**Background**

We rent finishing cells to plastics moulders and sell the same equipment to other cell builders. Each cell needs a six-axis industrial robot arm that carries a trimming spindle round the edges of moulded parts. The arms change site several times a year, run two shifts a day, and are often set up and repaired by fitters who haven't seen them before. We need 1,200 arms a year.

**Goals**

- Carry 5 kg at 1.44 m from the slew axis to the wrist centre. The load's centre may lie 150 mm ahead of the tool flange and 100 mm off its axis.
- Turn at 120°/s on the first three axes and 280°/s on the three wrist axes.
- Slew through at least 300°.
- Keep the cutter within 0.5 mm of the taught edge, also where an axis reverses.
- Hold still when power fails, let one person free each axis by hand, and remember its position in storage.
- Let a fitter change a worn moving cable on site without opening a gearbox.
- Come with an air-driven trimming spindle and a jet that blows the chips away.

**Constraints**

- At most 260 kg with tool, without the control cabinet, to suit our hoists.
- Pass an 800 mm doorway with the air hoses coiled up.
- Fit our floor plates: three M16 bolts, one 245 mm ahead of the slew axis and two 210 mm behind it, 380 mm apart.
- Tool flange to ISO 9409-1-40-4-M6.
- Run from our cabinet, with 230 V drives and 24 V for brakes and electronics, and from 6 bar shop air.
- Work at 5 to 45 °C among plastic dust and chips.
- Works cost of at most 9,000 euros, without the cabinet.

## Design

**What the arm must hold**

The worst pose has the arm stretched forward. I estimate the upper arm at 33 kg, so with the payload 38 kg hangs on the elbow.

**1. Links that reach 1.44 m.** The shoulder lies 150 mm ahead of the slew axis, the lower arm is 600 mm long, and the wrist centre lies 720 mm ahead of the elbow and 120 mm above it. At 70° forward lean the reach is 150 + 600 × sin 70° + √(720² + 120²) = 1,444 mm.

**2. The elbow is driven from the shoulder.** A motor at the elbow is simpler, but its 7.2 kg alone adds 7.2 × 9.81 × 0.564 = 40 Nm to the shoulder, before any gears. Instead a 175 mm crank and a parallel rod tilt the upper arm. The price is a folding limit: the controller keeps crank and lower arm within 70° of square. There the rod's lever is 175 × cos 70° = 60 mm, and 900 Nm of peak torque puts 15 kN in the rod.

**3. Springs carry the weight.** At full lean the elbow load asks 38 × 9.81 × 0.564 = 210 Nm. A counterweight 300 mm beyond the shoulder would need 210 / (9.81 × 0.3 × sin 70°) = 76 kg, and the arm would pass 260 kg. Two tension springs of 6 mm wire, about 4.2 N/mm each, are stretched 168 mm in that pose. They give 2 × 710 N × 0.165 m = 230 Nm, so there the motor is left mainly with acceleration.

**Torque at a price**

**4. One spur gear train serves three axes.** Bought precision reducers would have less play, but the cost aim decides for gears that we hob ourselves, with the same pinion shafts and smaller wheels three times in each arm. The stages are 33:92, 14:96 and 17:110, together 123.7:1.

| Axis | Motor × ratio, less mesh losses | Axis rating | Motor at full speed |
|---|---|---|---|
| 1 to 3 | 3.8 Nm × 123.7 → 442 Nm | 430 Nm | 2,470 rpm |
| 4 | 1.27 Nm × 52.9 → 63 Nm | 60 Nm | 2,470 rpm |
| 5 | 0.64 Nm × 46.5 → 27 Nm | 25 Nm | 2,170 rpm |
| 6 | 0.64 Nm × 51.9 → 29 Nm | 8 Nm | 2,420 rpm |

The payload asks at most 5 × 9.81 × 0.255 = 12.5 Nm of axes 4 and 5, and 4.9 Nm of axis 6. On axis 3 the payload asks 5 × 9.81 × 0.98 = 48 Nm, and the forearm, by estimate, less than 70 Nm.

The last large stage is the hardest worked. At 900 Nm its teeth carry 900 / 0.11 = 8.2 kN on a 24 mm face, with a root stress of about 4.2 × 8,200 / (24 × 2) = 720 MPa. That calls for hardened teeth in oil. Their flanks then see about 1,600 MPa, and 1,100 MPa at 430 Nm. Induction-hardened wheels last long up to about 1,200 MPa, so the peaks use up life.

**5. Short motors pass the door.** The shoulder motors stand out sideways, with faces 204 mm from the middle. A slim motor 222 mm long, as on axis 4, would make the shoulder 852 mm wide. The short type with its terminal box at the side ends at 158 mm, which gives 724 mm.

**Stiff below, light above**

**6. Iron up to the shoulder, aluminium beyond.** Base, turret, gear pan and gear covers are ductile iron, since they stand still or turn close to the slew axis. So are crank and rod, which carry the 15 kN. Lower arm, elbow and wrist housings are A356, and the forearm is a 6061 tube, 100 mm across with a 79 mm bore.

**7. One crossed roller bearing slews it all.** With axes 2 and 3 at peak together, about 2,000 Nm tips the turret. On a 148 mm roller circle that is 2 × 2,000 / 0.148 = 27 kN, and the slewing teeth push sideways with up to 8.7 kN. The bearing stands 76.8 kN static.

**8. The shoulder joint holds by friction.** Eight M10 screws of grade 12.9, at 36 kN each on a 25.5 mm radius, hold 8 × 36,000 × 0.0255 × 0.15 = 1,100 Nm, against 900 Nm at peak. Two hardened dowels back them. On the aluminium arm a steel ring, 90 × 10 mm, spreads the force to about 65 MPa.

**A wrist little wider than the tube**

**9. The wrist motors ride behind the elbow.** Two 70 mm square motors don't fit in a wrist about 115 mm wide, and they would weigh on the far end. At the tube's rear they help to balance it. Two 13 mm shafts run forward inside the tube, with 1.5 mm of clearance. The wrist locates them, and their rear bearings can slide 0.6 mm forward: over 735 mm, aluminium outgrows steel by 0.0085 mm per kelvin, so this covers 70 K.

**10. Bevel gears tilt and turn the flange.** An 11:46 pair tilts the hand. A second such pair and a 17:19 pair turn the flange. Tilting also turns the flange, so the controller compensates, and with both axes at full speed motor 6 runs at 4,590 rpm of its 6,000.

**Cables that wear, fitters who are new**

**11. Three harnesses, joined by plugs.** A single loom would be cheaper, but one worn wire would then cost the whole of it. The panel harness stays still. The lower one lies in the base as a 1.33 m spiral and takes the slewing by bending. The upper one takes the wear of elbow and forearm, and unplugs behind a cover in the lower arm.

**12. Brakes and memory.** Every motor has a spring brake that 24 V releases. Six buttons at the base free the axes one by one, each 5 mm down a finger well. No spring holds axis 3: once freed, it sinks under up to 48 + 70 = 118 Nm, so the upper arm must be propped first. On the cabinet's 24 V alone they would fail with it dead, and nobody could free a person whom the arm pins. So each arm is to come with a fused 24 V release pack of lithium cells that aren't recharged and keep their charge in storage. The pack isn't in the model yet. It is to hang by the cell's door. Its plug takes the place of the cabinet's in the power socket, and feeds only the brake board. Ten minutes on each axis take (3 × 0.45 + 0.3 + 2 × 0.25) / 6 = 0.36 Ah of its 1 Ah. A battery keeps the turn counters alive. A gauge blade in a pair of 4 mm notches finds each joint's zero again.

**Making 1,200 a year**

- Housings, gear and elbow covers, hub caps, bearing carrier, lower arm, crank and rod: sand cast, then machined. Patterns suit this volume, and sand cores hollow the lower arm and turret, which a plain die couldn't release. Sides carry about 2° of draft, and machined faces 3 mm of stock.
- Slew, shoulder and roll wheels: forged, turned, hobbed, induction-hardened.
- Smaller gears and pinion shafts: turned, hobbed, case-hardened, with bores or seats ground. Bevel teeth are milled.
- Drive case, motor plate, tilt body and nose plate: milled from plate.
- Forearm tube, pins, sleeves, rings, wrist and inspection covers: turned. Service cover, sheet plates and keepers: laser cut.
- Damper and cable bung: moulded rubber. Springs: coiled. Gaskets: cut from foam. Circuit boards: etched and populated.
- Bought: motors, bearings, seals, screws, plugs, connectors, battery, release pack, air spindle, blow nozzle and regulator.

**Assembly and service**

1. Fit the axis 1 gears in the turret, close it with pan and main bearing, and screw it to the base from below. Then close the base with its bottom plate, which carries the measurement board.
2. Swing the lower arm in from the front, with crank, rod and bearing carrier.
3. Push in both shoulder wheels, then add gears, covers, caps and motors.
4. Build elbow, tube and wrist on the bench, then slide in the drive shafts and clamp their couplings through two plugged holes.
5. Mount the upper arm, its rod pin and the springs.
6. Lay the harnesses, fill with oil, set the zeros, and add tool and hoses.

Oil plugs are reached from outside. The spiral is reached through the connector window, so the bottom plate stays on.

**Check against the brief**

- Reach 1.44 m: met, 1,444 mm.
- Payload 5 kg: met on rated torque, as worked above.
- Speeds: met, with motors 1 to 4 at 2,470 of 3,000 rpm, and motor 6, the fastest, at 4,590 of 6,000.
- Slew 300°: met, 340°.
- Mass 260 kg: to be weighed; 226 kg with tool is expected.
- Doorway 800 mm: met, 724 mm.
- Floor bolts, flange and supplies: met, with M16 holes 245 mm ahead and 210 mm behind, 380 mm apart; four M6 on a 40 mm circle; 230 V motors, 24 V brakes and electronics, and a 6 bar spindle.
- Cutter within 0.5 mm: missed on reversal. Tooth play is 0.04 module per mesh, or 3 arcmin at axis 1, which makes 1.3 mm at the wrist centre at full reach, and more at the cutter. Paths should approach from one side, and are to be tested that way. This is what the cheaper gears cost us. To meet the target, axes 1 to 3 need precision reducers with well under 0.5 / 1,444 rad = 1.2 arcmin of play, and the wrist needs gears nearly free of play: with the present teeth axis 5 has 7 arcmin, 164 mm from the cutter, and axis 6 has 21 arcmin, 59 mm from it, which alone make up to 0.33 + 0.36 = 0.7 mm. As all this may break the cost aim, the buyer must choose before the model is released: dearer gears, or edges cut in several passes, within which no axis reverses? The model still has the cheaper gears in axes 1 to 3 and the wrist.
- Holding and memory in storage: provided, to be tested.
- Hand release: provided with the cabinet live; with it dead, open until the release pack is added. How one person props the upper arm and still reaches the buttons must be settled too. Both are to be tested, the pack after storage too, with the time that it takes to plug it in.
- Cable change on site: the plugs allow it; time to be tested.
- Dust, temperature and two-shift life: to be tested, above all the last large gear stage and the milled bevel teeth, for whose sake the controller limits wrist torque. Before release, the fatigue of both has to be worked out over the duty cycle; if it falls short, they need wider faces or less peak torque.
- Spindle and air jet: fitted. Their hoses run outside, and may keep a cell from using the wrist's full travel; how much they leave has yet to be worked out.
- Cost: not costed; all pieces must be priced against the 9,000 euros before release. The shared gear train, sand castings and plain laser-cut sheet serve it.

design.py (build123d, millimetres) builds the pieces and their assembly, and ends with product, the parts list, where each made piece names the folder of its shop programs. Part 1 of 5:

FILE: design.py
import math
from collections import defaultdict, namedtuple
from contextlib import contextmanager
from functools import cache

from build123d import *


# ---- Axes. The arm faces -y; its left side is +x.
SHOULDER_HEIGHT, SHOULDER_AHEAD = 475, 150
LOWER_ARM, ELBOW_RISE, FOREARM, HAND, CRANK = 600, 120, 720, 85, 175
LEAN, DROOP, BEND = -27, 10, -10
RANGES = {1: (-170, 170), 2: (-70, 70), 3: (-65, 70), 4: (-150, 150), 5: (-115, 115), 6: (-300, 300)}

# ---- Shop practice
STOCK, DRAFT, LEAD_IN = 3, 2, 0.5  # machining stock and draft of castings; chamfer of seats and shaft ends
K6, PRESS, SLIP = 0.01, 0.03, 0.03  # on a shaft: under a bearing, in a pressed hub, off a pilot
LIGHT_PRESS, PIN_PRESS, GLUE = 0.02, 0.04, 0.02  # ground seats up to 12 mm; ground pins in castings; play for retaining compound
SHIM, FLOAT = 1, 0.3  # shim packs that set the taper bearings' preload and the bevel meshes; end play of the pinion shafts
CORD, CORD_ROOM, COPPER_RING = 2, 1.55, 1.5  # O-rings, free and squeezed; sealing rings of the oil plugs
LIP_LEAD = {25: (2.5, 3.5), 70: (4, 5.5), 110: (5.5, 7), 130: (5.5, 7)}  # cones that lead a journal into its lip seal, to ISO 6194: off the diameter, length
PITCH = {3: 0.5, 4: 0.7, 5: 0.8, 6: 1, 8: 1.25, 10: 1.5, 12: 1.75, 16: 2}
CLEAR = {3: 3.4, 4: 4.5, 5: 5.5, 6: 6.6, 8: 9, 10: 11, 12: 13}
SINK = {3: 6.5, 4: 8, 5: 10, 6: 11, 8: 15}
PLUG_D, PLUG_PITCH, SMALL_PLUG_D, SMALL_PLUG_PITCH = 16, 1.5, 10, 1  # oil and grease plugs, DIN 908
NOTCH = 4  # each joint has a notch in both its links: a gauge blade drops into the pair at zero, where the turn counter is set


def polar(radius, angle, about=(0, 0)):
    return (about[0] + radius * math.cos(math.radians(angle)), about[1] + radius * math.sin(math.radians(angle)))


def ring(radius, count, start=0, about=(0, 0)):
    return [polar(radius, start + 360 * k / count, about) for k in range(count)]


def corners(x, y, *radius, about=(0, 0)):
    return [(about[0] + i * x, about[1] + j * y, *radius) for i, j in ((1, 1), (-1, 1), (-1, -1), (1, -1))]


def shifted(spots, by):
    return [(x + by[0], y + by[1]) for x, y in spots]


def heading(start, end):
    return math.degrees(math.atan2(end[1] - start[1], end[0] - start[0]))


def inset(discs, by):
    return [(x, y, r - by) for x, y, r in discs]


# ---- Gear stages: module, teeth of pinion and wheel, profile shift in modules (outward on the pinion, inward on the wheel)
class Stage(namedtuple("Stage", "module pinion wheel shift", defaults=(0,))):
    centres = property(lambda s: s.module * (s.pinion + s.wheel) / 2)
    ratio = property(lambda s: s.wheel / s.pinion)
    pinion_d = property(lambda s: s.module * (s.pinion + 2 + 2 * s.shift))
    wheel_d = property(lambda s: s.module * (s.wheel + 2 - 2 * s.shift))


FIRST, SECOND, THIRD = Stage(1, 33, 92, 0.3), Stage(1.25, 14, 96, 0.4), Stage(2, 17, 110)  # axes 1 to 3
WRIST_FIRST, WRIST_SECOND = Stage(0.8, 31, 68, 0.5), Stage(0.8, 15, 76, 0.5)  # axes 5 and 6
ROLL_INPUT, ROLL_FIRST, ROLL_SECOND = WRIST_FIRST._replace(wheel=56), Stage(0.8, 21, 73), Stage(1, 19, 160)  # axis 4, whose motor has the wrist motors' pinion
CHEEK_BEVEL, FLANGE_BEVEL = Stage(1.5, 11, 46), Stage(1.5, 17, 19)
# The pinion shafts run at fixed centres, in seats that are bored in one set-up and matched across each seam by dowels.
# What is set can be reached: a motor is shifted in its seat, the main bearing in the pan, and a bevel gear is shimmed.
BACKLASH = 0.02  # off each tooth, in modules, which clears what hardening leaves; the flanks are lapped in pairs, and not ground
MOTOR_SHIFT = 0.2  # how far a motor can be moved each way in its seat
Race = namedtuple("Race", "bearing d width")
OUTPUT_RACE, MIDDLE_RACE, SMALL_RACE = Race("6204", 47, 14), Race("6201", 32, 10), Race("6900", 22, 6)
BEVEL_ANGLE, BEVEL_TIP, BEVEL_ROOT = 25, 0.8, 1.0  # stub teeth: pressure angle, addendum and dedendum in modules

# ---- Main gear train, the same in axes 1 to 3. Heights count from the arm's middle plane
HOUSING_IN, HOUSING_FLOOR, SEAM, COVER_ROOM, COVER_OUT, MOTOR_FACE, HUB_FACE = 88, 97, 142, 176, 186, 204, 204
INNER_CUP, OUTER_CUP, SHAFT_END = 96, 192, 78  # backs of the taper bearings; the output shaft's face
HUB_IN, CAGE_ROOM = 85, 91  # the lip seal stands 4 mm off the inner cup; bore of the outer cup's abutment
INNER_SEAT, OUTER_SEAT = 113, 176  # shoulders of the pinion shafts
THIRD_TEETH, SECOND_TEETH, FIRST_TEETH = (116, 140), (143, 158), (162, 172)
SECOND_HUB, FIRST_HUB = (141, 160), (160, 174)
SIDE_OUTPUT = polar(THIRD.centres, -63)
SIDE_MIDDLE = polar(SECOND.centres, 33, SIDE_OUTPUT)
SIDE_MOTOR = polar(FIRST.centres, -79, SIDE_MIDDLE)
SIDE_SLANT, MOTOR_TURN = -47, -40  # from the shoulder to its motor; how the motor is turned
SLEW_OUTPUT = polar(THIRD.centres, 115)
SLEW_MIDDLE = polar(SECOND.centres, 19, SLEW_OUTPUT)
SLEW_MOTOR = polar(FIRST.centres, 5, SLEW_MIDDLE)
SIDE_SHAFTS, SLEW_SHAFTS = [SIDE_OUTPUT, SIDE_MIDDLE], [SLEW_OUTPUT, SLEW_MIDDLE]
SLEW_TURN = -20  # the box of motor 1 points outward, clear of the rod
SLEW_LIFT = 70  # the axis 1 train lies flat: its heights count from this level
SHAFT_BOLT_R, SHAFT_SCREW, SHAFT_THREAD, SHAFT_DOWEL = 25.5, (10, 140), 29, (10, 40)
SHAFT_DOWELS = ring(SHAFT_BOLT_R, 2)
SHAFT_BOLTS = [polar(SHAFT_BOLT_R, side + 39 * (k - 1.5)) for side in (90, 270) for k in range(4)]  # grade 12.9 at 36 kN each: friction alone holds 1100 Nm
SHAFT_D, SHAFT_PILOT = 70, 36
RING_D, RING_T = 90, 10  # a steel ring spreads those screws' force over the arm, whose casting is heat-treated to T6: 65 MPa
RING_SEAT = SHAFT_END - RING_T
CAP_BOLTS, CARRIER_BOLTS, CARRIER_BOLT_SEAT = ring(57.5, 3, 15), ring(68, 12, 20), 93.5
MAIN_PILOT, PILOT_L, MAIN_BOLT_R, SMALL_PILOT, SMALL_BOLT_R = 95, 3, 57.5, 60, 37.5  # motor faces to IEC 60072: FF115 and FF75
MAIN_SHAFT_D, MAIN_SHAFT_L, SMALL_SHAFT_D, SMALL_SHAFT_L = 19, 40, 14, 30  # their shaft ends to IEC 60072, k6, from a shoulder level with the face
MAIN_PINION_WAY, SMALL_PINION_WAY = 38, 30  # a motor goes in with its pinion on

# ---- Base
BASE_R, SKIRT_FOOT, SKIRT_RIM, SKIRT_TOP, BASE_TOP, BASE_WALL = 225, 7, 11, 88, 132, 8
TOWER_HALF, TOWER_TOP, TOWER_BACK, TOWER_SWEEP = 168, 195, 400, 262
SKIRT = [(0, 0, BASE_R), (TOWER_HALF - 26, 210, 30), (26 - TOWER_HALF, 210, 30)]
TOWER = [(s * (TOWER_HALF - 24), y, 24) for s in (1, -1) for y in (190, TOWER_BACK - 24)]
FEET, FOOT_TOP = [(0, -245), (190, 210), (-190, 210)], 34
LIFT_HOLES, LIFT_BOSS, STOP_PIN = ring(198, 2), 36, (0, -200)
LIFT_SEAT, LIFT_THREAD = 78, 30  # for eyebolts DIN 580 M16, which seat on their collars
SLOPE = Plane((0, 338, 132), x_dir=(-1, 0, 0), z_dir=(0, 1, 1))  # seat of the connector plate
PLATE, WINDOW = corners(128, 62, 12), corners(110, 44, 12)
PLATE_BOLTS = [(x, y) for x in (-130, 0, 130) for y in (-65, 65)]
GASKET_T, GASKET_STOP, PLATE_T, BOTTOM_T = 1.5, (6, 12), 4, 2  # the plate is screwed down on shim rings that lie in the foam
BOTTOM_GASKET_T = 6  # the rim squeezes it by a third
POWER_AT, SIGNAL_AT = (-62, 24), (70, 26)
SOCKET_HOLES, SIGNAL_HOLES = (41.5, 16), (11.5, 11.5)  # heavy-duty bulkhead housing, size 10 B; bayonet socket, shell 14
SOCKET_BOLTS, SIGNAL_BOLTS = corners(*SOCKET_HOLES, about=POWER_AT), corners(*SIGNAL_HOLES, about=SIGNAL_AT)
BRAKE_AT, BRAKE_BOARD, BRAKE_POSTS = (-40, -27), (150, 48), [(x, y) for x in (-70, -20, 30, 70) for y in (-19, 19)]
BUTTONS = [(-62 + 17 * k, 0) for k in range(6)]
GUARD_BOLTS, GUARD_T = [(BUTTONS[0][0] - 15, 0), (BUTTONS[-1][0] + 15, 0)], 8  # each brake button lies 5 mm down a well that takes only a finger
SMB_AT, SMB_BOARD, SMB_POSTS = (56, 334), (120, 90), [*corners(55, 32), (0, -32), (10, 32)]  # changed through the window
BATTERY_AT = (-56, 342)  # changed through the window
BATTERY_BOLTS = ring(38, 2, 0, BATTERY_AT)
BOTTOM_BOLTS = [*(polar(208, a) for a in (-20, -68, -112, -160)), *((s * x, y) for s in (1, -1) for x, y in ((182, 118), (152, 270), (148, 380)))]
EARTH_AT, EARTH_LUG, EARTH_SEAT, PANEL_EARTH = (-90, 303), (108, -10), -7, (18, 30)
# The harness lies on the bottom plate as a greased spiral, which winds and unwinds with axis 1: radius and angle of its two ends
COIL_OUTER, COIL_INNER = (175, 120), (70, 720)
SLEW_RING, SLEW_RING_W = 137, 25  # underside and width of the main bearing
SLEW_HOLES, SLEW_OUTER = ring(56, 12), ring(93.5, 12)
SLEW_DOWELS, SLEW_INNER = SLEW_HOLES[::6], SLEW_HOLES[1:6] + SLEW_HOLES[7:]

# ---- Turret
SHOULDER = Plane((0, -SHOULDER_AHEAD, SHOULDER_HEIGHT), x_dir=(0, 1, 0), z_dir=(1, 0, 0))
HOUSING_R, NECK_R, BELLY_R = 145, 118, 140
HOUSING = [(0, 0, HOUSING_R), (*SIDE_MOTOR, 90)]
COVER_BOLTS = [*(polar(130, a) for a in (20, 58, 96, 134, 172, 210, 248)), *(polar(76, SIDE_SLANT + a, SIDE_MOTOR) for a in (-66, 0, 66))]
COVER_DOWELS = [polar(130, 153), polar(76, SIDE_SLANT + 33, SIDE_MOTOR)]
PAN_FOOT, PAN_UNDER, PAN_SEAM, BELLY_TOP = 135, 172, 184, 256
SLEEVE_FOOT, SLEEVE_TOP, SLEEVE_BORE = 108, 260, 44
BELLY = [(0, 0, BELLY_R), (*SLEW_OUTPUT, 82), (*SLEW_MIDDLE, 77), (*SLEW_MOTOR, 66)]
BELLY_ROOM = [(0, 0, 120), (*SLEW_OUTPUT, 65), (*SLEW_MIDDLE, 58), (*SLEW_MOTOR, 46)]
PAN_BOLTS = [*(polar(131, a) for a in (15, -25, -68, -112, -155, 165)), polar(73, 125, SLEW_OUTPUT), polar(57, 80, SLEW_MOTOR), polar(57, 10, SLEW_MOTOR)]
PAN_DOWELS = [polar(130, -135), polar(56, 45, SLEW_MOTOR)]
DRAIN, DRAIN_FACE, SPOUT_L = (0, 212), SEAM, 18  # takes the hose that drains axis 1
OIL_LEVEL, LEVEL_D, LEVEL_SEAT = SLEW_LIFT + sum(FIRST_TEETH) / 2, 8, 142  # axis 1 is filled until it overflows, half way up its top mesh
LEVEL_PLUG = (70, OIL_LEVEL + LEVEL_D / 2)
PAN_SUMP_SEAT, SUMP, SUMP_SEAT = PAN_UNDER + 1.5, polar(72, -70, SIDE_MOTOR), COVER_OUT - 9  # plugs at the bottom of the three oil rooms
INSPECTION, INSPECTION_D = (80, -72), 24
INSPECTION_BOLTS = ring(18, 2, 48)
FILLER, FILLER_SEAT, SLEW_FILLER = polar(98, 77), COVER_OUT - 4.5, (0, -70)
BRACKET_BOLTS, BRACKET_T = [polar(26, a) for a in (-60, -120)], 3
SLEEVE_PAD = [(0, 0, 40), (*SLEW_FILLER, 15)]
CRANK_LUG, CRANK_BUFFER = [(-126, 318, 10), (-126, 286, 10), (-142, 318, 10)], (30, 310)  # stops the crank 3 degrees past its range
ARM_LUG = [(-157, 347, 10), (-128, 347, 10), (-112, 296, 10)]  # meets the lower arm's horn, and its damper 2 degrees past the range to the front
SPUR_LUG, SPUR_LUG_END = [(118, 2.5, 4), (134, 2.5, 4), (126, 44, 4), (112, 40, 4)], 60  # on the left upright, clear of the arm's box: meets the spur
LUG_ROOT = HOUSING_IN + 14
SPRING_X, SPRING_RISE, SPRING_D, SPRING_WIRE, LUG_IN = 113, 165, 44, 6, 123
SPRING_LUG = [(0, SPRING_RISE, 16), (0, 125, 20)]  # slim enough for the spring's end coil to pass at both stops
EYE_T = 6

# ---- Lower arm: rows of height, half width, front, back
DRUM_R, DRUM_HALF, DRUM_ROOM, ARM_WALL = 112, 76, 58, 8
DRUM_BOSS, DRUM_BOSS_R = 32, 55  # keeps the holes of the shaft screws blind, and takes the earth screw
SUPPORT_FLOAT = 1.5  # the taper bearings alone locate the arm: the third bearing's outer ring slides in its seat
BEAM = [(40, 57, -80, 26), (480, 51, -71, 21)]
BEAM_CORE = [BEAM[0], (450, 50, -68.5, 20), (505, 33, -65, 11)]  # the walls thicken into the ears
COLLAR = [(464, 50, -70, 20), (470, 53, -77, 22), (488, 53, -77, 22), (494, 48, -68, 19)]
COLLAR_LUG, COLLAR_LUG_HALF = [(-69, 484, 6), (-69, 500, 6), (-58, 500, 6)], 38  # a small boss in front of each ear
EAR_IN, EAR_OUT, EAR_R = 26, 50, 35
NILOS_T = 0.3  # steel rings that close the grease-packed elbow bearings
DAMPER_AT, DAMPER_SEAT, DAMPER = (-33, 5), 115, (56, 60, 13)
BUFFERS, BUFFER_SEAT = [(0, 270), (0, 380)], 26  # the rod meets them before the parallelogram folds
HORN, HORN_BUFFER = [(147, 11, 10), (96, 11, 10), (88, 55, 10)], (-59, 138)  # stops the arm 3 degrees past its range to the rear
SPUR, SPUR_TURN = [(136, -4, 6), (96, -4, 6), (84, -58, 6), (134, -18, 6)], -45  # on the drum's left cheek: the hard stop behind the damper
FRONT_STOP = RANGES[2][1] + 4  # the lean at which the spur meets its lug
ARM_CLIP_BOLTS, ARM_CLIP_SEAT, CLIP_WALL = [(-26, 175), (-28, 440)], 40, 9  # on the right wall, inside
SERVICE_AT, SERVICE_FACE = (-26, 305), 57  # a window in that wall, behind which the upper arm's harness is unplugged
SERVICE_COVER, SERVICE_BOLTS, SERVICE_WINDOW = (19, 65, 10), (18, 64), (12, 44, 10)
CRANK_WEB, ROD_HALF, ROD_EYES = (18, 42), 13, [(0, 0), (0, LOWER_ARM)]
ROD_BORE = 33  # shoulder of the spherical bearings GE20; the crank pin's washer turns in it

# ---- Upper arm. ARM has z along axis 4 toward the rear, and x toward the right.
ARM = Plane((0, 0, ELBOW_RISE), x_dir=(-1, 0, 0), z_dir=(0, 1, 0))
TUBE_D, TUBE_BORE, FRONT_JOURNAL_D, JOURNAL_D, TUBE_END_D, ROLL_HUB_D = 100, 79, 95, 90, 87, 110
NOSE, FRONT_RACE, REAR_RACE = -165, -152, -9
ROLL_MOTOR_FACE, ROLL_FLOOR, ROLL_SEAM, ROLL_FLANGE, ROLL_BACK = 7, 19, 60, 68, 77
ROLL_INPUT_TEETH, ROLL_FIRST_TEETH, ROLL_TEETH = (31, 38), (22, 29), (34, 50)
ROLL_MIDDLE = polar(ROLL_SECOND.centres, 8)
ROLL_INPUT_AT = polar(ROLL_FIRST.centres, 16.5, ROLL_MIDDLE)
ROLL_MOTOR = polar(ROLL_INPUT.centres, -77, ROLL_INPUT_AT)
ROLL_SHAFTS = [ROLL_MIDDLE, ROLL_INPUT_AT]
ROLL_PIN, *ROLL_STOPS = (polar(72, a) for a in (0, 160, -160))  # a pin in the wheel meets one in the cover 3.6 degrees past the range
ROLL_PIN_SIZE, ROLL_PIN_DEPTH = (8, 20), 11
ROLL_CASE = [(0, 0, 97), (106, 0, 76)]
ROLL_BOLTS = [*(polar(91, a) for a in (85, 135, 180, 225, 275)), *(polar(69, a, ROLL_CASE[1]) for a in (55, 0, -70))]
ROLL_DOWELS = [polar(91, 157), polar(68, 28, ROLL_CASE[1])]
CHEEK_IN, CHEEK_OUT, CHEEK_R, ELBOW_FACE, ELBOW_BOLTS = 54, 74, 46, 79, ring(25, 4, 45)
ELBOW_FLANGE, ELBOW_BOLT_SEAT = 88, 82.5  # the screw heads lie under the flange's face, which the spring passes by 3 mm
VALVE_AT, VALVE_FACE = (-52, 100), 78
VALVE_BOLTS = ring(22, 2, 0, VALVE_AT)
TAIL_CLIP = (112, 16)
# Housing and lower arm both stay as cast, so the housing is relieved over each ear, and inside each tail where it passes the collar at full fold
CAST_GAP, TAIL_RELIEF = 3, [(y, -34, 16) for y in (110, 125)]
CASE_FRONT, CASE_FLOOR, CASE_SEAM, WRIST_MOTOR_FACE, WRIST_MOTOR_L, BOX_DEPTH = 80, 89, 112, 128, 112, 46
WRIST_TEETH, WRIST_FIRST_TEETH = (91, 101), (103, 110)
DRIVE_X = 31.5  # the two drive shafts lie this far each side of axis 4
DRIVE_FLOAT = 0.6  # the wrist locates them: their rear bearings slide forward in their seats as the tube warms
WRIST_MIDDLE = polar(WRIST_SECOND.centres, 77.5, (DRIVE_X, 0))
WRIST_MOTOR = polar(WRIST_FIRST.centres, 173.5, WRIST_MIDDLE)
CASE = [*corners(37, 62, 14), *corners(DRIVE_X, 1, 36), *corners(*WRIST_MIDDLE, 33)[::2]]  # it swells round the two first wheels
CASE_BOLTS, CASE_DOWELS = corners(41, 70), ring(64, 2, 138)
HUB_BOLT_R = 48
HUB_BOLTS, HUB_DOWELS = [polar(HUB_BOLT_R, a) for a in (85, 130, 265, 310)], ring(HUB_BOLT_R, 2, 110)
MOTOR_REAR_BOLTS = [(16, 24), (-16, 24)]
BOX_BOLTS = [(s * (WRIST_MOTOR[0] + x), s * (WRIST_MOTOR[1] + y)) for s in (1, -1) for x, y in MOTOR_REAR_BOLTS]

# ---- Wrist. z runs along axis 4 toward the rear, x along axis 5.
WRIST_BACK, WRIST_R, WRIST_FACE, WRIST_OUT, FORK_HALF, FORK_ROOT = 125, 47, 45, 56, 19, 53
WRIST_BOLTS, WRIST_BOLT_SEAT, WRIST_DOWEL = corners(*polar(44.5, 50)), 112, [polar(45, 70)]
WRIST_COVER_BOLTS = ring(41, 4, 45)
GREASE_PORTS, GREASE_PORT_TOP = [Plane((s * DRIVE_X, 0, 60), z_dir=(*polar(1, 90 - 35 * s), 0)) for s in (1, -1)], 22.5  # each leads to a bevel pinion's bearings
NEEDLE_AT, PINION_RACE, COUPLING_FLOOR, SHAFT_TIP = 40, 72, 78, 97  # along the bevel pinions and drive shafts
NEEDLE_SEAT, CROSS_NEEDLE_SEAT = 20.97, 11.975  # 21 R6 and 12 R6, which the drawn cups HK1512 and HK0808 take in light alloy
DRIVE_D, DRIVE_END_D, COLLAR_D, COLLAR_W = 13, 10, 26, 14  # a drive shaft, its ends, and the slit collar that clamps it
CLAMP_AT, CLAMP_OUT, CLAMP_SEAT, SLIT = 112, 8.5, 3, 1  # the collar's screw: along and off the axis, its head's seat
CLAMP_TURN, ACCESS_D, ACCESS_TOP = -25, 10, 56.5  # with a coupling at this angle its screw faces a plugged hole, one above and one below the wrist
ACCESS = [Plane((*polar(-s * CLAMP_OUT, CLAMP_TURN, (s * DRIVE_X, 0)), CLAMP_AT), z_dir=(*polar(s, CLAMP_TURN - 90), 0)) for s in (1, -1)]
SIDE_SLOT, SLOT_FLOOR = [(0, 76, 7), (0, 109, 7)], 48
TILT_HUB, TILT_SEAT, TILT_RACE, TILT_ABUTMENTS = 40, 16, 22, (43.5, 48.5)  # hubs of axis 5: diameter, end face, bearing and its shoulders
CROSS_NEEDLE, CROSS_RACE, TRUNNION_END, SPINDLE_RACE = 4, 23, 31, -21  # bearings of cross shaft and flange spindle
TILT_HALF, TILT_R, TILT_NOSE, NOSE_T = 18, 45, 56, 8
# The flange runs in two angular contact bearings, back to back. The nose plate's spigot clamps their outer rings, and so the plate stands off
# the body; the flange screw clamps the inner rings on a sleeve that is shorter than the spacer by the preload
FLANGE_RACE, NOSE_GAP, PRELOAD = 1.5 - TILT_NOSE, 0.4, 0.012
TILT_BOLTS, TILT_DOWELS = ring(14, 8)[:5:2], ring(14, 8)[1:4:2]
TRUNNION_BOLTS = [polar(16.8, 90 + 52 * k) for k in range(-2, 3)]
NOSE_BOLTS = corners(10, 19)
FLANGE_BOLTS, FLANGE_DOWEL = ring(20, 4, 45), [(0, 20)]  # ISO 9409-1-40-4-M6
SPINDLE_OUT, SPINDLE_NECK, SHELF = 79, 32, (-8, 8)
ADAPTER_T, SHELF_BOLTS = 14, ring(25, 2)
NOZZLE_SLANT = -50
NOZZLE = Plane((58, 0, 50), x_dir=(1, 0, 0), z_dir=(0, *polar(1, NOZZLE_SLANT)))
GREASE_AT = [(0, -8)]


# ======== Modelling helpers
def tangents(discs):
    """The arcs of a band stretched round discs (x, y, r): x, y, r, first and last angle."""
    outmost = [max(discs, key=lambda d: d[0] * math.cos(a) + d[1] * math.sin(a) + d[2]) for a in (math.radians(k / 2 + 0.2) for k in range(720))]
    rim = [d for k, d in enumerate(outmost) if d != outmost[k - 1]]
    turns = [math.degrees(math.atan2(b[1] - a[1], b[0] - a[0]) - math.acos((a[2] - b[2]) / math.dist(a[:2], b[:2]))) for a, b in zip(rim, rim[1:] + rim[:1])]
    return [(*d, turns[k - 1], turns[k - 1] + (turns[k] - turns[k - 1]) % 360) for k, d in enumerate(rim)]


def band(discs, z=0):
    """That band as a wire at height z."""
    if len(discs) == 1:
        return Wire.make_circle(discs[0][2], Plane((*discs[0][:2], z)))
    arcs = [[(*polar(r, a, (x, y)), z) for a in (a0, (a0 + a1) / 2, a1)] for x, y, r, a0, a1 in tangents(discs)]
    return Wire([e for arc, after in zip(arcs, arcs[1:] + arcs[:1]) for e in (Edge.make_three_point_arc(*arc), Edge.make_line(arc[2], after[0]))])


def pad(plane, discs, foot, top, edge=0, draft=DRAFT):
    """A boss on the band round the discs, drafted from foot to top, its top edge rounded."""
    if draft:
        solid = Solid.make_loft([band(discs, foot), band(inset(discs, abs(top - foot) * math.tan(math.radians(draft))), top)], ruled=True)
    else:
        solid = Solid.extrude(Face(band(discs, foot)), (0, 0, top - foot))
    if edge:
        solid = solid.fillet(edge, solid.edges().filter_by_position(Axis.Z, top - 0.01, top + 0.01))
    return plane * solid


def spun(points, edge=0):
    """A solid of revolution about z through (radius, z); edge rounds the corners that are off the axis."""
    face = Face(Wire.make_polygon([(r, 0, z) for r, z in points]))
    if edge:
        face = face.fillet_2d(edge, [v for v in face.vertices() if v.X > 0])
    return Solid.revolve(face, 360, Axis.Z)


def slab(plane, points, foot, top, edge=0):
    """A prism on a polygon, with all edges rounded."""
    solid = Solid.extrude(Face(Wire.make_polygon([(*p, foot) for p in points])), (0, 0, top - foot))
    return plane * (solid.fillet(edge, solid.edges()) if edge else solid)


def hexagon(flats, foot, top):
    return slab(Plane.XY, ring(flats / math.sqrt(3), 6), foot, top)


def blend(part, solid, radius):
    """Adds a solid and fillets the line where it meets the rest."""
    add(solid)
    fillet(part.edges(Select.NEW), radius)


# Machined features. The tool enters at top and works down to floor, both along the plane's z.
Cut = namedtuple("Cut", "kind name plane spots d top floor cored through pitch", defaults=(0, False, 0))


def facing(name, plane, discs, level, side=1):
    return Cut("face", name, plane, discs, 0, level + side * (STOCK + 1), level)


def pocket(name, plane, discs, top, floor):
    return Cut("pocket", name, plane, discs, 0, top, floor)


def bore(name, plane, spots, d, top, floor, cored=0):
    return Cut("bore", name, plane, spots, d, top, floor, cored)


def seat(name, plane, spots, d, top, floor, cored=0):
    """An H7 bore with a lead-in."""
    # Those over 100 across are beyond the boring head, and are finish-milled
    return Cut("seat", name, plane, spots, d, top, floor, cored)


def lead_in(name, plane, spots, d, top, way):
    return Cut("lead", name, plane, spots, d, top, top + way * LEAD_IN)


def drilled(name, plane, spots, d, top, floor):
    return Cut("drill", name, plane, spots, d, top, floor)


def reamed(name, plane, spots, d, top, floor, to_point=False):
    return Cut("ream", name, plane, spots, d, top, floor, through=to_point)


def tapped(name, plane, spots, d, top, floor, through=False, pitch=0):
    return Cut("tap", name, plane, spots, d, top, floor, 0, through, pitch or PITCH[d])


def zero_notch(plane, start, end, top, floor):
    return pocket("zero notch", plane, [(*start, NOTCH / 2), (*end, NOTCH / 2)], top, floor)


def flank(spot, foot, way):
    """The drafted side of a pad along x: spot is where it would lie without draft, and way is out of it."""
    slope, rise = math.tan(math.radians(DRAFT)), spot[0] - foot
    return Plane(Vector(spot) - Vector(way) * slope * abs(rise), x_dir=Vector(way).cross(Vector(1, 0, 0)), z_dir=Vector(way) + Vector(math.copysign(slope, rise), 0, 0))


def cut_section(cut):
    """Radius and depth along the wall of a round feature."""
    r, deep, point = cut.d / 2, abs(cut.top - cut.floor), math.tan(math.radians(20))
    if cut.kind == "tap":
        core, deep = r - cut.pitch / 2, deep + 2 * cut.pitch * cut.through
        spare = (0.5 if cut.through else 2) * cut.pitch
        return [(r, 0), (r, deep), (core, deep), (core, deep + spare), (0, deep + spare + core * point)]
    if cut.kind == "ream" and not cut.through:
        return [(r, 0), (r, deep), (r - 0.1, deep), (r - 0.1, deep + 1), (0, deep + 1 + (r - 0.1) * point)]
    if cut.kind == "seat":
        return [(r + LEAD_IN, 0), (r, LEAD_IN), (r, deep), (0, deep)]
    if cut.kind == "lead":
        return [(r + LEAD_IN, 0), (r, LEAD_IN), (0, LEAD_IN)]
    return [(r, 0), (r, deep), (0, deep + r * point * (cut.kind in ("drill", "ream")))]


def cut_solids(cut):
    if cut.kind in ("face", "pocket", "slit"):
        return [pad(cut.plane, cut.spots, cut.floor, cut.top, draft=0)]
    if cut.kind == "spigot":  # a ring round a pilot
        return [cut.plane * spun([(cut.cored / 2, cut.top), (cut.cored / 2, cut.floor), (cut.d / 2, cut.floor), (cut.d / 2, cut.top)])]
    way = math.copysign(1, cut.floor - cut.top)
    tool = spun([(0, cut.top), *((r, cut.top + way * z) for r, z in cut_section(cut))])
    return [cut.plane * Pos(*spot) * tool for spot in cut.spots]


def machine(cuts):
    for cut in cuts:
        add(cut_solids(cut), mode=Mode.SUBTRACT)


# Turned pieces: from start along z, steps of (diameter, up to z) or cones of (diameter, diameter, up to z).
Turned = namedtuple("Turned", "start outside inside threads", defaults=((), ()))


def contour(start, steps, way):
    """(radius, z) along the outside (way 1) or the bore (way -1), with its outer corners chamfered."""
    points = [(steps[0][0] / 2 - 9 * way, start)]
    for step in steps:
        points += [(step[0] / 2, points[-1][1]), (step[-2] / 2, step[-1])]
    points = [p for k, p in enumerate(points) if p != points[k - 1]] + [(points[-1][0] - 9 * way, points[-1][1])]
    out = []
    for a, (r, z), b in zip(points, points[1:], points[2:]):
        if r and a[1] == z and b[0] == r and way * (r - a[0]) > 0.9:
            out += [(r - way * LEAD_IN, z), (r, z + LEAD_IN)]
        elif r and b[1] == z and a[0] == r and way * (r - b[0]) > 0.9:
            out += [(r, z - LEAD_IN), (r - way * LEAD_IN, z)]
        else:
            out.append((r, z))
    return [p for k, p in enumerate(out) if p != out[k - 1]]


def turn(piece):
    inside = contour(piece.start, piece.inside, -1) if piece.inside else [(0, piece.start), (0, piece.outside[-1][-1])]
    add(spun(contour(piece.start, piece.outside, 1) + inside[::-1]))


# Keys to DIN 6885: shaft diameter, width, height, depth in the shaft, length, middle along z. They lie on the +x side.
class Key(namedtuple("Key", "shaft width height depth length at")):
    floor = property(lambda k: k.shaft / 2 - k.depth)
    roof = property(lambda k: k.floor + k.height + 0.2)


def key_seat(key):
    reach = (key.length - key.width) / 2
    return pocket("key seat", Plane.YZ, [(0, key.at + s * reach, key.width / 2) for s in (1, -1)], key.shaft / 2 + 0.5, key.floor)


def keyway(key):
    add(Solid.make_box(key.roof, key.width, 600, Plane((0, -key.width / 2, -300))), mode=Mode.SUBTRACT)


def half_tooth(module, count, radius, pressure, shift=0):
    """Half the angle that an involute tooth spans at a radius."""
    base = module * count / 2 * math.cos(math.radians(pressure))
    involute = lambda a: math.tan(a) - a
    thickness = math.pi / 2 + 2 * shift * math.tan(math.radians(pressure)) - BACKLASH
    return math.degrees(thickness / count + involute(math.radians(pressure)) - involute(math.acos(min(1, base / radius))))


def spur_teeth(module, count, z0, z1, shift=0):
    """Cuts the gaps of a 20 degree spur gear; a tooth stands on +x. A wheel's flank is one arc, a pinion's two."""
    pitch = module * count / 2
    root, tip = pitch + (shift - 1.25) * module, pitch + (shift + 1.05) * module
    foot = max(root, pitch * math.cos(math.radians(20)))
    radii = [root, *(foot + share * (tip - foot) for share in ((0, 0.1, 0.3, 0.6, 1) if count < 40 else (0, 0.5, 1)))]
    gaps = []
    for k in range(count):
        a, b = ([(*polar(r, 360 * (k + (s < 0)) / count + s * half_tooth(module, count, r, 20, shift)), z0) for r in radii] for s in (1, -1))
        floor = [a[1], a[0], b[0], b[1]] if foot > root else [a[1], b[1]]
        edges = [Edge.make_three_point_arc(*side[j:j + 3]) for side in (a, b) for j in range(1, len(radii) - 2, 2)]
        edges += [Edge.make_line(p, q) for p, q in zip(floor, floor[1:])]
        edges.append(Edge.make_three_point_arc(a[-1], (*polar(tip + module / 2, 360 * (k + 0.5) / count), z0), b[-1]))
        gaps.append(Solid.extrude(Face(Wire(edges)), (0, 0, z1 - z0)))
    add(gaps, mode=Mode.SUBTRACT)


# Straight bevel gears: the apex is the origin, and the gear lies below it.
class Bevel(namedtuple("Bevel", "module count mate face")):
    cone = property(lambda b: math.atan2(b.count, b.mate))
    reach = property(lambda b: b.module * math.hypot(b.count, b.mate) / 2)

    def point(self, along, height):
        """(radius, z) at a distance from the apex, so many modules above the pitch cone."""
        rise = height * self.module * along / self.reach
        return (along * math.sin(self.cone) + rise * math.cos(self.cone), rise * math.sin(self.cone) - along * math.cos(self.cone))

    def crown(self):
        """The blank's outline over the teeth, from toe to heel."""
        toe, heel = self.point(self.reach - self.face, BEVEL_TIP), self.point(self.reach, BEVEL_TIP)
        return [toe, heel, (heel[0], self.point(self.reach, -BEVEL_ROOT - 0.3)[1])]

    def flank(self, steps=2):
        """(half width of the gap, height above the pitch cone) at the heel, from root to tip; two arcs of so many steps each."""
        count = self.count / math.cos(self.cone)
        pitch, waist, top = self.module * count / 2, -0.35, BEVEL_TIP + 0.2
        heights = [low + (high - low) * k / steps for low, high in ((-BEVEL_ROOT, waist), (waist, top)) for k in range(steps)] + [top]
        radii = [pitch + h * self.module for h in heights]
        return [(y, x - pitch) for x, y in (polar(r, 180 / count - half_tooth(self.module, count, r, BEVEL_ANGLE)) for r in radii)]


def bevel_teeth(gear):
    """Cuts the gaps; a gap lies on +x. Each flank is two arcs on the involute."""
    flank = gear.flank()
    flank.append((flank[-1][0], flank[-1][1] + gear.module / 2))
    ends = []
    for s in (gear.reach - gear.face - 2.5, gear.reach + 3.5):
        a, b = ([(gear.point(s, h / gear.module)[0], side * w * s / gear.reach, gear.point(s, h / gear.module)[1]) for w, h in flank[::side]] for side in (1, -1))
        ends.append(Wire([Edge.make_three_point_arc(*a[:3]), Edge.make_three_point_arc(*a[2:5]), Edge.make_line(a[4], a[5]), Edge.make_line(a[5], b[0]),
                          Edge.make_line(b[0], b[1]), Edge.make_three_point_arc(*b[1:4]), Edge.make_three_point_arc(*b[3:]), Edge.make_line(b[5], a[0])]))
    gap = Solid.make_loft(ends, ruled=True)
    add([gap.rotate(Axis.Z, 360 * k / gear.count) for k in range(gear.count)], mode=Mode.SUBTRACT)


XY, YZ, XZ, CENTRE = Plane.XY, Plane.YZ, Plane.XZ, [(0, 0)]


# ======== Castings: each as it is poured, its machining, and the finished piece
def tower(wall):
    """The connector tower, or the room in it: hollowed in front for the turret's swing, sloped behind."""
    with BuildPart() as block:
        add(pad(XY, inset(TOWER, wall), SKIRT_RIM - wall, TOWER_TOP - wall))
        split(bisect_by=SLOPE.offset(-2 - wall), keep=Keep.BOTTOM)
        add(spun([(0, -9), (TOWER_SWEEP + wall - 7, -9), (TOWER_SWEEP + wall, TOWER_TOP + 1), (0, TOWER_TOP + 1)]), mode=Mode.SUBTRACT)
        fillet([e for e in block.edges() if e.bounding_box().max.Z > 40 and not (e.center().Y > TOWER_BACK - 30 and e.bounding_box().min.Z < 20)], 6)
    return block.part


@cache
def cast_base(cored=True):
    foot, wall = SKIRT_RIM, BASE_WALL
    duct = [(0, 60, 70), (60, 270, 30), (-60, 270, 30)]
    lug = pad(XY, [(-EARTH_LUG[0], 337, 14), (-TOWER_HALF, 337, 14)], TOWER_TOP, 100, draft=1.5)
    with BuildPart() as room:
        add(pad(XY, inset(SKIRT, wall), foot - wall, SKIRT_TOP - wall, 5))
        add(spun([(0, 70), (BASE_R - 22, 70), (BASE_R - 22, SKIRT_TOP - wall - 1), (NECK_R - 6, BASE_TOP - 15), (0, BASE_TOP - 15)]))
        add(pad(XY, inset(duct, wall), 20, 114, 8))
        add(pad(XY, corners(TOWER_HALF - 32, 50, 22, about=(0, 225)), foot - wall, SKIRT_TOP - wall - 2, 5))
        add(tower(wall))
        for (x, y), radius, low in [*((b, 16, foot - wall - 1) for b in BOTTOM_BOLTS), *((h, 33, LIFT_BOSS) for h in LIFT_HOLES), (STOP_PIN, 25, 58)]:
            add(pad(XY, [(x, y, radius), (1.15 * x, y + 0.15 * (y - TOWER_SWEEP * (y > TOWER_SWEEP)), radius)], TOWER_TOP, low, draft=1.5), mode=Mode.SUBTRACT)
        add([pad(XY, [(*spot, 35)], SKIRT_TOP, 0, draft=1.5) for spot in FEET], mode=Mode.SUBTRACT)  # the rim goes round the feet
    with BuildPart() as base:
        add(pad(XY, SKIRT, foot, SKIRT_TOP, 8))
        add(spun([(0, 80), (BASE_R - 13, 80), (BASE_R - 13, SKIRT_TOP - 1), (NECK_R + 2, BASE_TOP - 5), (NECK_R - 4, BASE_TOP), (72, BASE_TOP), (70, SLEW_RING + STOCK), (49, SLEW_RING + STOCK), (48, SLEW_RING + 5 + STOCK), (0, SLEW_RING + 5 + STOCK)]))
        add(tower(0))
        add(pad(XY, duct, 20, 122, 14))
        add(pad(XY, corners(110, 8, 8, about=(0, 235)), 40, SKIRT_TOP))
        add(pad(SLOPE, inset(PLATE, -13), -8, STOCK, draft=45 + DRAFT))
        for x, y in FEET[1:]:  # ledges that run from the rear feet into the skirt and along the tower
            add(pad(XY, [(x, y + 14, 27), (math.copysign(200, x), 20, 22), (math.copysign(150, x), y + 14, 27)], foot, FOOT_TOP - 2, 4))
        add(pad(XY, inset(TOWER, -6), foot, 24, 4))
        add(pad(XY, [(*FEET[0], 28), (0, -205, 36)], foot, FOOT_TOP - 2, 4))
        for spot in FEET:
            add([pad(XY, [(*spot, 23)], foot, -STOCK), pad(XY, [(*spot, 15.5)], FOOT_TOP - 4, FOOT_TOP + STOCK)])
        add([pad(XY, [(*spot, 9)], foot, SKIRT_FOOT - STOCK) for spot in BOTTOM_BOLTS])
        if cored:
            add(room.part - lug, mode=Mode.SUBTRACT)
            add([pad(XY, [(0, 0, 37)], 100, 160), pad(SLOPE, WINDOW, -12, 20, draft=0) - lug], mode=Mode.SUBTRACT)
    return base.part


BASE_CUTS = [
    *(facing("feet", XY, [(*foot, 24)], 0, -1) for foot in FEET),
    *(facing("seats of the bottom plate", XY, [(*bolt, 10)], SKIRT_FOOT, -1) for bolt in BOTTOM_BOLTS),
    tapped("bottom plate screws", XY, BOTTOM_BOLTS, 6, SKIRT_FOOT, SKIRT_FOOT + 13),
    drilled("floor bolts M16", XY, FEET, 18.5, 0, FOOT_TOP + STOCK + 1),
    seat("guide sleeves", XY, FEET[1:], 35, 0, 10),
    bore("heads of the wheel screws", XY, SLEW_INNER, SINK[8], BASE_TOP - 17, BASE_TOP - 13),
    facing("spigot", XY, [(0, 0, 52)], SLEW_RING + 5),
    Cut("spigot", "main bearing seat", XY, CENTRE, 150, SLEW_RING + 6, SLEW_RING, 90 - SLIP),
    drilled("wheel screws", XY, SLEW_INNER, CLEAR[8], SLEW_RING, BASE_TOP - 15),
    reamed("wheel dowels", XY, SLEW_DOWELS, 8, SLEW_RING, BASE_TOP - 16),
    *(Cut("back", "floor bolt washers", XY, [foot], 32, FOOT_TOP + STOCK + 1, FOOT_TOP, 18.5) for foot in FEET),
    bore("lifting eye seats", XY, LIFT_HOLES, 50, 106, LIFT_SEAT),
    tapped("lifting eyes", XY, LIFT_HOLES, 16, LIFT_SEAT, LIFT_SEAT - LIFT_THREAD),
    zero_notch(XY, (NECK_R - 6, 0), (NECK_R + 6, 0), BASE_TOP + 1, BASE_TOP - 6),
    bore("stop pin seat", XY, [STOP_PIN], 28, 100, 86),
    reamed("stop pin", XY, [STOP_PIN], 20, 86, 56),
    facing("connector plate seat", SLOPE, inset(PLATE, -6), 0),
    pocket("earth lug", SLOPE, corners(8, 17, 7, about=(EARTH_LUG[0] - 1, EARTH_LUG[1] + 8)), STOCK + 1, EARTH_SEAT),
    tapped("connector plate screws", SLOPE, PLATE_BOLTS, 6, 0, -10, through=True),
    tapped("earth screw", SLOPE, [EARTH_LUG], 5, EARTH_SEAT, EARTH_SEAT - 9),
]


def make_base():
    with BuildPart() as base:
        add(cast_base())
        machine(BASE_CUTS)
    return base.part


def pinion_seats(plane, spots, mouth, shoulder, way, play=0):
    """Blind seats of the two pinion shafts' bearings, relieved under their inner rings."""
    return [cut for race, spot in zip((OUTPUT_RACE, MIDDLE_RACE), spots) for cut in (
        seat(f"bearing {race.bearing}", plane, [spot], race.d, mouth, shoulder + way * (race.width + play)),
        bore("relief", plane, [spot], race.d - 7, shoulder + way * (race.width + play), shoulder + way * (race.width + 1)))]


def motor_face(plane, spot, level, way, angle, through):
    floor = level - way * (PILOT_L + CORD_ROOM)
    return [seat("motor pilot and O-ring", plane, [spot], MAIN_PILOT + 2 * MOTOR_SHIFT, level, floor),
            bore("way for the motor pinion", plane, [spot], MAIN_PINION_WAY, floor, through),
            tapped("motor screws", plane, ring(MAIN_BOLT_R, 4, angle + 45, spot), 8, level, level - way * 12)]


@cache
def cast_gear_pan():
    with BuildPart() as pan:
        add(pad(XY, BELLY, PAN_SEAM + STOCK, PAN_UNDER, 4))
        blend(pan, pad(XY, [(0, 0, NECK_R + 1)], PAN_UNDER + 2, PAN_FOOT, 3), 4)
        add(pad(XY, [(*SLEW_OUTPUT, 33), (*SLEW_MIDDLE, 26), (0, 70, 40)], PAN_UNDER + 2, 161, 5))
        add(pad(XY, [(0, -STOP_PIN[1] - 3, 12), (0, 150, 12)], PAN_UNDER + 2, 150, 4))  # meets the stop pin
        add(pad(XY, [(0, 0, 101)], PAN_FOOT - 1, SLEW_RING + SLEW_RING_W - STOCK, 3), mode=Mode.SUBTRACT)
        add(pad(XY, [(0, 0, 73)], PAN_FOOT, PAN_SEAM + 9), mode=Mode.SUBTRACT)
    return pan.part


PAN_CUTS = [
    facing("seam", XY, inset(BELLY, -3), PAN_SEAM),
    bore("way for the wheel hub", XY, CENTRE, 153, PAN_SEAM, SLEW_RING + 20, 140),
    seat("lip seal", XY, CENTRE, 160, PAN_SEAM, PAN_SEAM - 16, 153),
    *pinion_seats(XY, SLEW_SHAFTS, PAN_SEAM, SLEW_LIFT + INNER_SEAT, -1),
    drilled("seam screws", XY, PAN_BOLTS, CLEAR[8], PAN_SEAM, PAN_UNDER - 1),
    reamed("dowels", XY, PAN_DOWELS, 8, PAN_SEAM, PAN_UNDER - 1),
    tapped("sump plug", XY, [SLEW_MOTOR], SMALL_PLUG_D, PAN_SEAM, PAN_UNDER, True, SMALL_PLUG_PITCH),
    Cut("bore", "mouth", XY, CENTRE, 216, PAN_FOOT - 1, SLEW_RING, 200),
    seat("main bearing, with room to set the backlash", XY, CENTRE, 210.2, SLEW_RING, SLEW_RING + SLEW_RING_W, 150),
    tapped("main bearing screws", XY, SLEW_OUTER, 8, SLEW_RING + SLEW_RING_W, SLEW_RING + SLEW_RING_W + 16),
    bore("screw heads", XY, PAN_BOLTS, SINK[8], PAN_UNDER - 4, PAN_UNDER + 2),
    bore("sump plug seat", XY, [SLEW_MOTOR], 16, PAN_UNDER - 2, PAN_SUMP_SEAT),
    zero_notch(XY, (NECK_R - 4, 0), (NECK_R + 4, 0), PAN_FOOT - 1, PAN_FOOT + 5),
]


def make_gear_pan():
    with BuildPart() as pan:
        add(cast_gear_pan())
        machine(PAN_CUTS)
    return pan.part

def gear_room(plane, mouth, floor, edge, bosses):
    """The oil room of a shoulder housing or its cover, less the bosses of screws, dowels and bearings."""
    way = math.copysign(1, floor - mouth)
    with BuildPart() as room:
        add(pad(plane, inset(HOUSING, 10), mouth, floor, edge))
        for spot in COVER_BOLTS + COVER_DOWELS:
            add(pad(plane, [(*spot, 13)], floor + way, mouth - way), mode=Mode.SUBTRACT)
        for discs, top in bosses:
            add(pad(plane, discs, floor + way, top, 3), mode=Mode.SUBTRACT)
    return room.part


@cache
def cast_turret():
    column = [(196, [(104, 10, 14), (62, -102, 16), (104, -62, 15), (122, 0, 14)]), (385, [(103, 10, 12), (103, -196, 12), (127, -194, 12), (127, 0, 12)])]
    with BuildPart() as upright:
        add(pad(SHOULDER, HOUSING, SEAM + STOCK, HOUSING_IN + 1, 26))
        add(pad(SHOULDER, [(0, 0, 77)], HOUSING_IN + 3, HUB_IN - 2))
        add(pad(SHOULDER, SPRING_LUG, SEAM + STOCK, LUG_IN, 3))
        add(Solid.make_loft([band(discs, z) for z, discs in column], ruled=True))
    room = gear_room(SHOULDER, SEAM + STOCK + 1, HOUSING_FLOOR, 17, [([(0, 0, 59)], INNER_SEAT + 1), ([(*SIDE_OUTPUT, 34), (*SIDE_MIDDLE, 26)], INNER_SEAT)])
    room += pad(SHOULDER, [(0, 0, 41)], SEAM, HUB_IN - 6)
    with BuildPart() as turret:
        add(pad(XY, BELLY, PAN_SEAM - STOCK, BELLY_TOP, 14))
        blend(turret, pad(XY, SLEEVE_PAD, BELLY_TOP - 3, SLEEVE_TOP + STOCK), 3)
        add(pad(XY, [(*SLEW_OUTPUT, 33), (*SLEW_MIDDLE, 26), *((*b, 13) for b in ring(MAIN_BOLT_R, 4, SLEW_TURN + 45, SLEW_MOTOR))], BELLY_TOP - 22, SLEW_LIFT + MOTOR_FACE + STOCK))
        add(pad(YZ, [(*DRAIN, 20)], BELLY_R - 14, DRAIN_FACE + STOCK, draft=6))
        add(pad(YZ, [(*LEVEL_PLUG, 14)], 22 - LEVEL_SEAT, -LEVEL_SEAT - 2, draft=6))
        add([upright.part, upright.part.mirror(YZ)])
        add(pad(YZ, ARM_LUG, -LUG_ROOT, -36, 4))
        add(pad(SHOULDER.rotated((SPUR_TURN + FRONT_STOP, 0, 0)), SPUR_LUG, LUG_ROOT, SPUR_LUG_END, 2))
        add(pad(YZ, CRANK_LUG, LUG_ROOT, CRANK_WEB[0] - 1, 3))
        add([room, room.mirror(YZ)], mode=Mode.SUBTRACT)
        add(pad(XY, BELLY_ROOM, PAN_SEAM - STOCK - 1, SLEW_LIFT + COVER_ROOM, 3, draft=1.5), mode=Mode.SUBTRACT)
        add(pad(XY, [(0, 0, 26)], 230, 275), mode=Mode.SUBTRACT)
    return turret.part


def upright_cuts(s):
    return [
        facing("seam", SHOULDER, [*inset(HOUSING, -3), (0, SPRING_RISE, 20)], s * SEAM, s),
        bore("hub", SHOULDER, CENTRE, 104, s * (INNER_SEAT + 2), s * INNER_SEAT, 76),
        seat("taper bearing", SHOULDER, CENTRE, 100, s * INNER_SEAT, s * INNER_CUP, 76),
        seat("lip seal", SHOULDER, CENTRE, 90, s * INNER_CUP, s * (HUB_IN - 3), 76),
        Cut("back", "inner face", SHOULDER, CENTRE, 156, s * (HUB_IN - 3), s * HUB_IN, 90),
        *pinion_seats(SHOULDER, SIDE_SHAFTS, s * INNER_SEAT, s * INNER_SEAT, -s),
        tapped("cover screws", SHOULDER, COVER_BOLTS, 8, s * SEAM, s * (SEAM - 17)),
        reamed("cover dowels", SHOULDER, COVER_DOWELS, 8, s * SEAM, s * (SEAM - 10)),
        reamed("spring pin", SHOULDER, [(0, SPRING_RISE)], 16, s * SEAM, s * (LUG_IN - 1)),
    ]


CRANK_STOP = flank((CRANK_BUFFER[0], CRANK_LUG[0][0] + CRANK_LUG[0][2], CRANK_BUFFER[1]), LUG_ROOT, (0, 1, 0))
TURRET_CUTS = [
    facing("pan seam", XY, inset(BELLY, -3), PAN_SEAM, -1),
    *pinion_seats(XY, SLEW_SHAFTS, SLEW_LIFT + COVER_ROOM, SLEW_LIFT + OUTER_SEAT, 1, FLOAT),
    seat("cable sleeve", XY, CENTRE, 60, SLEW_LIFT + COVER_ROOM, SLEEVE_TOP + STOCK + 1, 46),
    tapped("pan screws", XY, PAN_BOLTS, 8, PAN_SEAM, PAN_SEAM + 18),
    reamed("pan dowels", XY, PAN_DOWELS, 8, PAN_SEAM, PAN_SEAM + 10),
    facing("motor face", XY, [(*SLEW_OUTPUT, 36), *((*b, 15) for b in ring(MAIN_BOLT_R, 4, SLEW_TURN + 45, SLEW_MOTOR))], SLEW_LIFT + MOTOR_FACE),
    *motor_face(XY, SLEW_MOTOR, SLEW_LIFT + MOTOR_FACE, 1, SLEW_TURN, SLEW_LIFT + COVER_ROOM - 1),
    facing("seat of the filler plug", XY, inset(SLEEVE_PAD, -2), SLEEVE_TOP),
    tapped("filler plug", XY, [SLEW_FILLER], PLUG_D, SLEEVE_TOP, SLEW_LIFT + COVER_ROOM, True, PLUG_PITCH),
    zero_notch(XY, (1 - HOUSING_IN, -SHOULDER_AHEAD), (-HOUSING_IN - 7, -SHOULDER_AHEAD), SHOULDER_HEIGHT + 137, SHOULDER_HEIGHT + 127),
    *upright_cuts(1),
    bore("carrier screw heads", SHOULDER, CARRIER_BOLTS, 14, INNER_SEAT + 2, CARRIER_BOLT_SEAT),
    drilled("carrier screws, with room to align it", SHOULDER, CARRIER_BOLTS, 7, CARRIER_BOLT_SEAT, HUB_IN - 1),
    facing("drain plug seat", YZ, [(*DRAIN, 21)], DRAIN_FACE),
    tapped("drain plug", YZ, [DRAIN], PLUG_D, DRAIN_FACE, DRAIN_FACE - 14.5, pitch=PLUG_PITCH),
    drilled("drain", YZ, [DRAIN], 10, DRAIN_FACE - 14.5, 116),
    *upright_cuts(-1),
    bore("level plug seat", YZ, [LEVEL_PLUG], 16, -LEVEL_SEAT - STOCK, -LEVEL_SEAT),
    tapped("level plug", YZ, [LEVEL_PLUG], SMALL_PLUG_D, -LEVEL_SEAT, 9 - LEVEL_SEAT, pitch=SMALL_PLUG_PITCH),
    drilled("oil level", YZ, [LEVEL_PLUG], LEVEL_D, 9 - LEVEL_SEAT, -112),
    tapped("crank buffer", CRANK_STOP, CENTRE, 6, 0, -11),
]


def make_turret():
    with BuildPart() as turret:
        add(cast_turret())
        machine(TURRET_CUTS)
    return turret.part


COVER_BOSS = [(*SIDE_OUTPUT, 34), (*SIDE_MIDDLE, 27), (*INSPECTION, 27), *((*b, 13) for b in ring(MAIN_BOLT_R, 4, MOTOR_TURN + 45, SIDE_MOTOR))]


@cache
def cast_gear_cover():
    with BuildPart() as cover:
        add(pad(YZ, HOUSING, SEAM - STOCK, COVER_OUT, 30))
        blend(cover, pad(YZ, [(0, 0, 77)], COVER_OUT - 2, HUB_FACE + STOCK, draft=24), 8)
        add(pad(YZ, COVER_BOSS, SEAM + 18, MOTOR_FACE + STOCK))
        add(gear_room(YZ, SEAM - STOCK - 1, COVER_ROOM, 17, [([(0, 0, 64)], OUTER_CUP - 22), ([(*FILLER, 17)], 164), ([(*SUMP, 12)], 164)]), mode=Mode.SUBTRACT)
        add(pad(YZ, [(0, 0, 46)], SEAM, HUB_FACE + 9), mode=Mode.SUBTRACT)
    return cover.part


def cover_cuts(s):
    return [
        facing("seam", YZ, inset(HOUSING, -3), s * SEAM, -s),
        seat("taper bearing and hub cap", YZ, CENTRE, 100, s * (OUTER_CUP - 22), s * (HUB_FACE + 1), 84),
        *pinion_seats(YZ, SIDE_SHAFTS, s * COVER_ROOM, s * OUTER_SEAT, s, FLOAT),
        drilled("cover screws", YZ, COVER_BOLTS, CLEAR[8], s * SEAM, s * (SEAM + 28)),
        reamed("dowels", YZ, COVER_DOWELS, 8, s * SEAM, s * (SEAM + 11)),
        facing("hub", YZ, [(0, 0, 72)], s * HUB_FACE, s),
        lead_in("hub cap", YZ, CENTRE, 100, s * HUB_FACE, -s),
        facing("motor face", YZ, inset(COVER_BOSS, -1), s * MOTOR_FACE, s),
        *motor_face(YZ, SIDE_MOTOR, s * MOTOR_FACE, s, MOTOR_TURN, s * (COVER_ROOM - 1)),
        bore("screw heads", YZ, COVER_BOLTS, 18, s * (MOTOR_FACE + 1), s * (SEAM + 26)),
        tapped("hub cap screws", YZ, CAP_BOLTS, 6, s * HUB_FACE, s * (HUB_FACE - 16)),
        bore("filler plug seat", YZ, [FILLER], 24, s * (COVER_OUT + 3), s * FILLER_SEAT),
        tapped("filler plug", YZ, [FILLER], PLUG_D, s * FILLER_SEAT, s * 164, True, PLUG_PITCH),
        bore("sump plug seat", YZ, [SUMP], 16, s * (MOTOR_FACE + 1), s * SUMP_SEAT),
        tapped("sump plug", YZ, [SUMP], SMALL_PLUG_D, s * SUMP_SEAT, s * 164, True, SMALL_PLUG_PITCH),
        seat("inspection cover", YZ, [INSPECTION], INSPECTION_D, s * MOTOR_FACE, s * (COVER_ROOM - 1)),
        tapped("inspection cover screws", YZ, shifted(INSPECTION_BOLTS, INSPECTION), 5, s * MOTOR_FACE, s * (MOTOR_FACE - 11)),
    ]


@cache
def make_left_gear_cover():
    with BuildPart() as cover:
        add(cast_gear_cover())
        machine(cover_cuts(1))
    return cover.part


def make_right_gear_cover():
    with BuildPart() as cover:
        mirror(make_left_gear_cover(), YZ)
    return cover.part


def beam(rows, wall=0, corner=16):
    """The lower arm's box through its rows; front and back are crowned for draft."""
    sections = []
    for z, half, front, back in rows:
        half, front, back, crown = half - wall, front + wall, back - wall, 1.5
        face = Face(Wire.make_polygon([(0, front, z), (half, front + crown, z), (half, back - crown, z), (0, back, z), (-half, back - crown, z), (-half, front + crown, z)]))
        sections.append(face.fillet_2d(corner - wall, [v for v in face.vertices() if v.X]).outer_wire())
    return Solid.make_loft(sections, ruled=True)


@cache
def cast_lower_arm(cored=True):
    drum = [(0, -DRUM_HALF), (DRUM_R - 2.5, -DRUM_HALF), (DRUM_R, 0), (DRUM_R - 2.5, DRUM_HALF), (0, DRUM_HALF)]
    ear = [(0, LOWER_ARM, EAR_R), (-44, 515, 24), (-56, 482, 12), (7, 482, 12)]
    mouth = [(-150, -100), (-12, -4), (-4, 210), (180, 210), (180, -150), (-150, -150)]
    with BuildPart() as room:
        add(YZ * spun([(0, -DRUM_ROOM), (DRUM_R - 11, -DRUM_ROOM), (DRUM_R - 11, DRUM_ROOM), (0, DRUM_ROOM)], 10))
        add(beam(BEAM_CORE, ARM_WALL))
        add(slab(YZ, mouth, -45, 45, 16))  # open below and behind, for crank, rod and cables
        add(pad(YZ, [(0, 0, DRUM_BOSS_R)], -DRUM_ROOM - 1, -DRUM_BOSS, 2), mode=Mode.SUBTRACT)
        for y, z in ARM_CLIP_BOLTS:
            add(pad(YZ, [(y - 14, z, 12), (y, z, 12)], -52, -ARM_CLIP_SEAT, 2), mode=Mode.SUBTRACT)
    with BuildPart() as arm:
        add(YZ * spun(drum))
        fillet([e for e in arm.edges().filter_by(GeomType.CIRCLE) if abs(e.center().X) > 1], 8)
        blend(arm, beam(BEAM), 8)
        add(beam(COLLAR))
        for s in (1, -1):
            add(pad(YZ, ear, 0, s * EAR_OUT, 4))
            add(pad(YZ, COLLAR_LUG, 0, s * COLLAR_LUG_HALF, 4))
        add(pad(YZ, [(0, 0, RING_D / 2 + 5)], 2 - DRUM_HALF, -SHAFT_END - STOCK))
        add(pad(YZ, inset(corners(*SERVICE_COVER, about=SERVICE_AT), -1), 8 - SERVICE_FACE, -SERVICE_FACE - STOCK))
        add(pad(YZ, HORN, 0, 3 - DRUM_HALF, 3))
        add(pad(YZ.rotated((SPUR_TURN, 0, 0)), SPUR, 0, DRUM_HALF - 1, 2))
        add(pad(YZ, corners(4, DAMPER[1] / 2, 3, about=(7 - DAMPER_SEAT, DAMPER_AT[1])), 0, DAMPER_AT[0] - DAMPER[0] / 2 - 3))
        add([pad(XZ, [(*b, 15)], -18, -BUFFER_SEAT, draft=10) for b in BUFFERS])
        if cored:
            add(room.part, mode=Mode.SUBTRACT)
            add(slab(YZ, corners(100, 90, about=(0, 583)), -EAR_IN, EAR_IN, 8), mode=Mode.SUBTRACT)
            add(pad(YZ, [(0, 0, 43)], DRUM_HALF + 1, 40), mode=Mode.SUBTRACT)
    return arm.part


def clip_screw_holes(spots, outside, inside):
    return [bore("cable clip screw heads", YZ, spots, SINK[5], -outside, -inside - CLIP_WALL), drilled("cable clip screws", YZ, spots, CLEAR[5], -inside - CLIP_WALL, 1 - inside)]


ARM_STOP = flank((*HORN_BUFFER, HORN[0][1] - HORN[0][2]), 0, (0, 0, -1))
DAMPER_FACE = flank((DAMPER_AT[0], -DAMPER_SEAT, DAMPER_AT[1]), 0, (0, -1, 0))
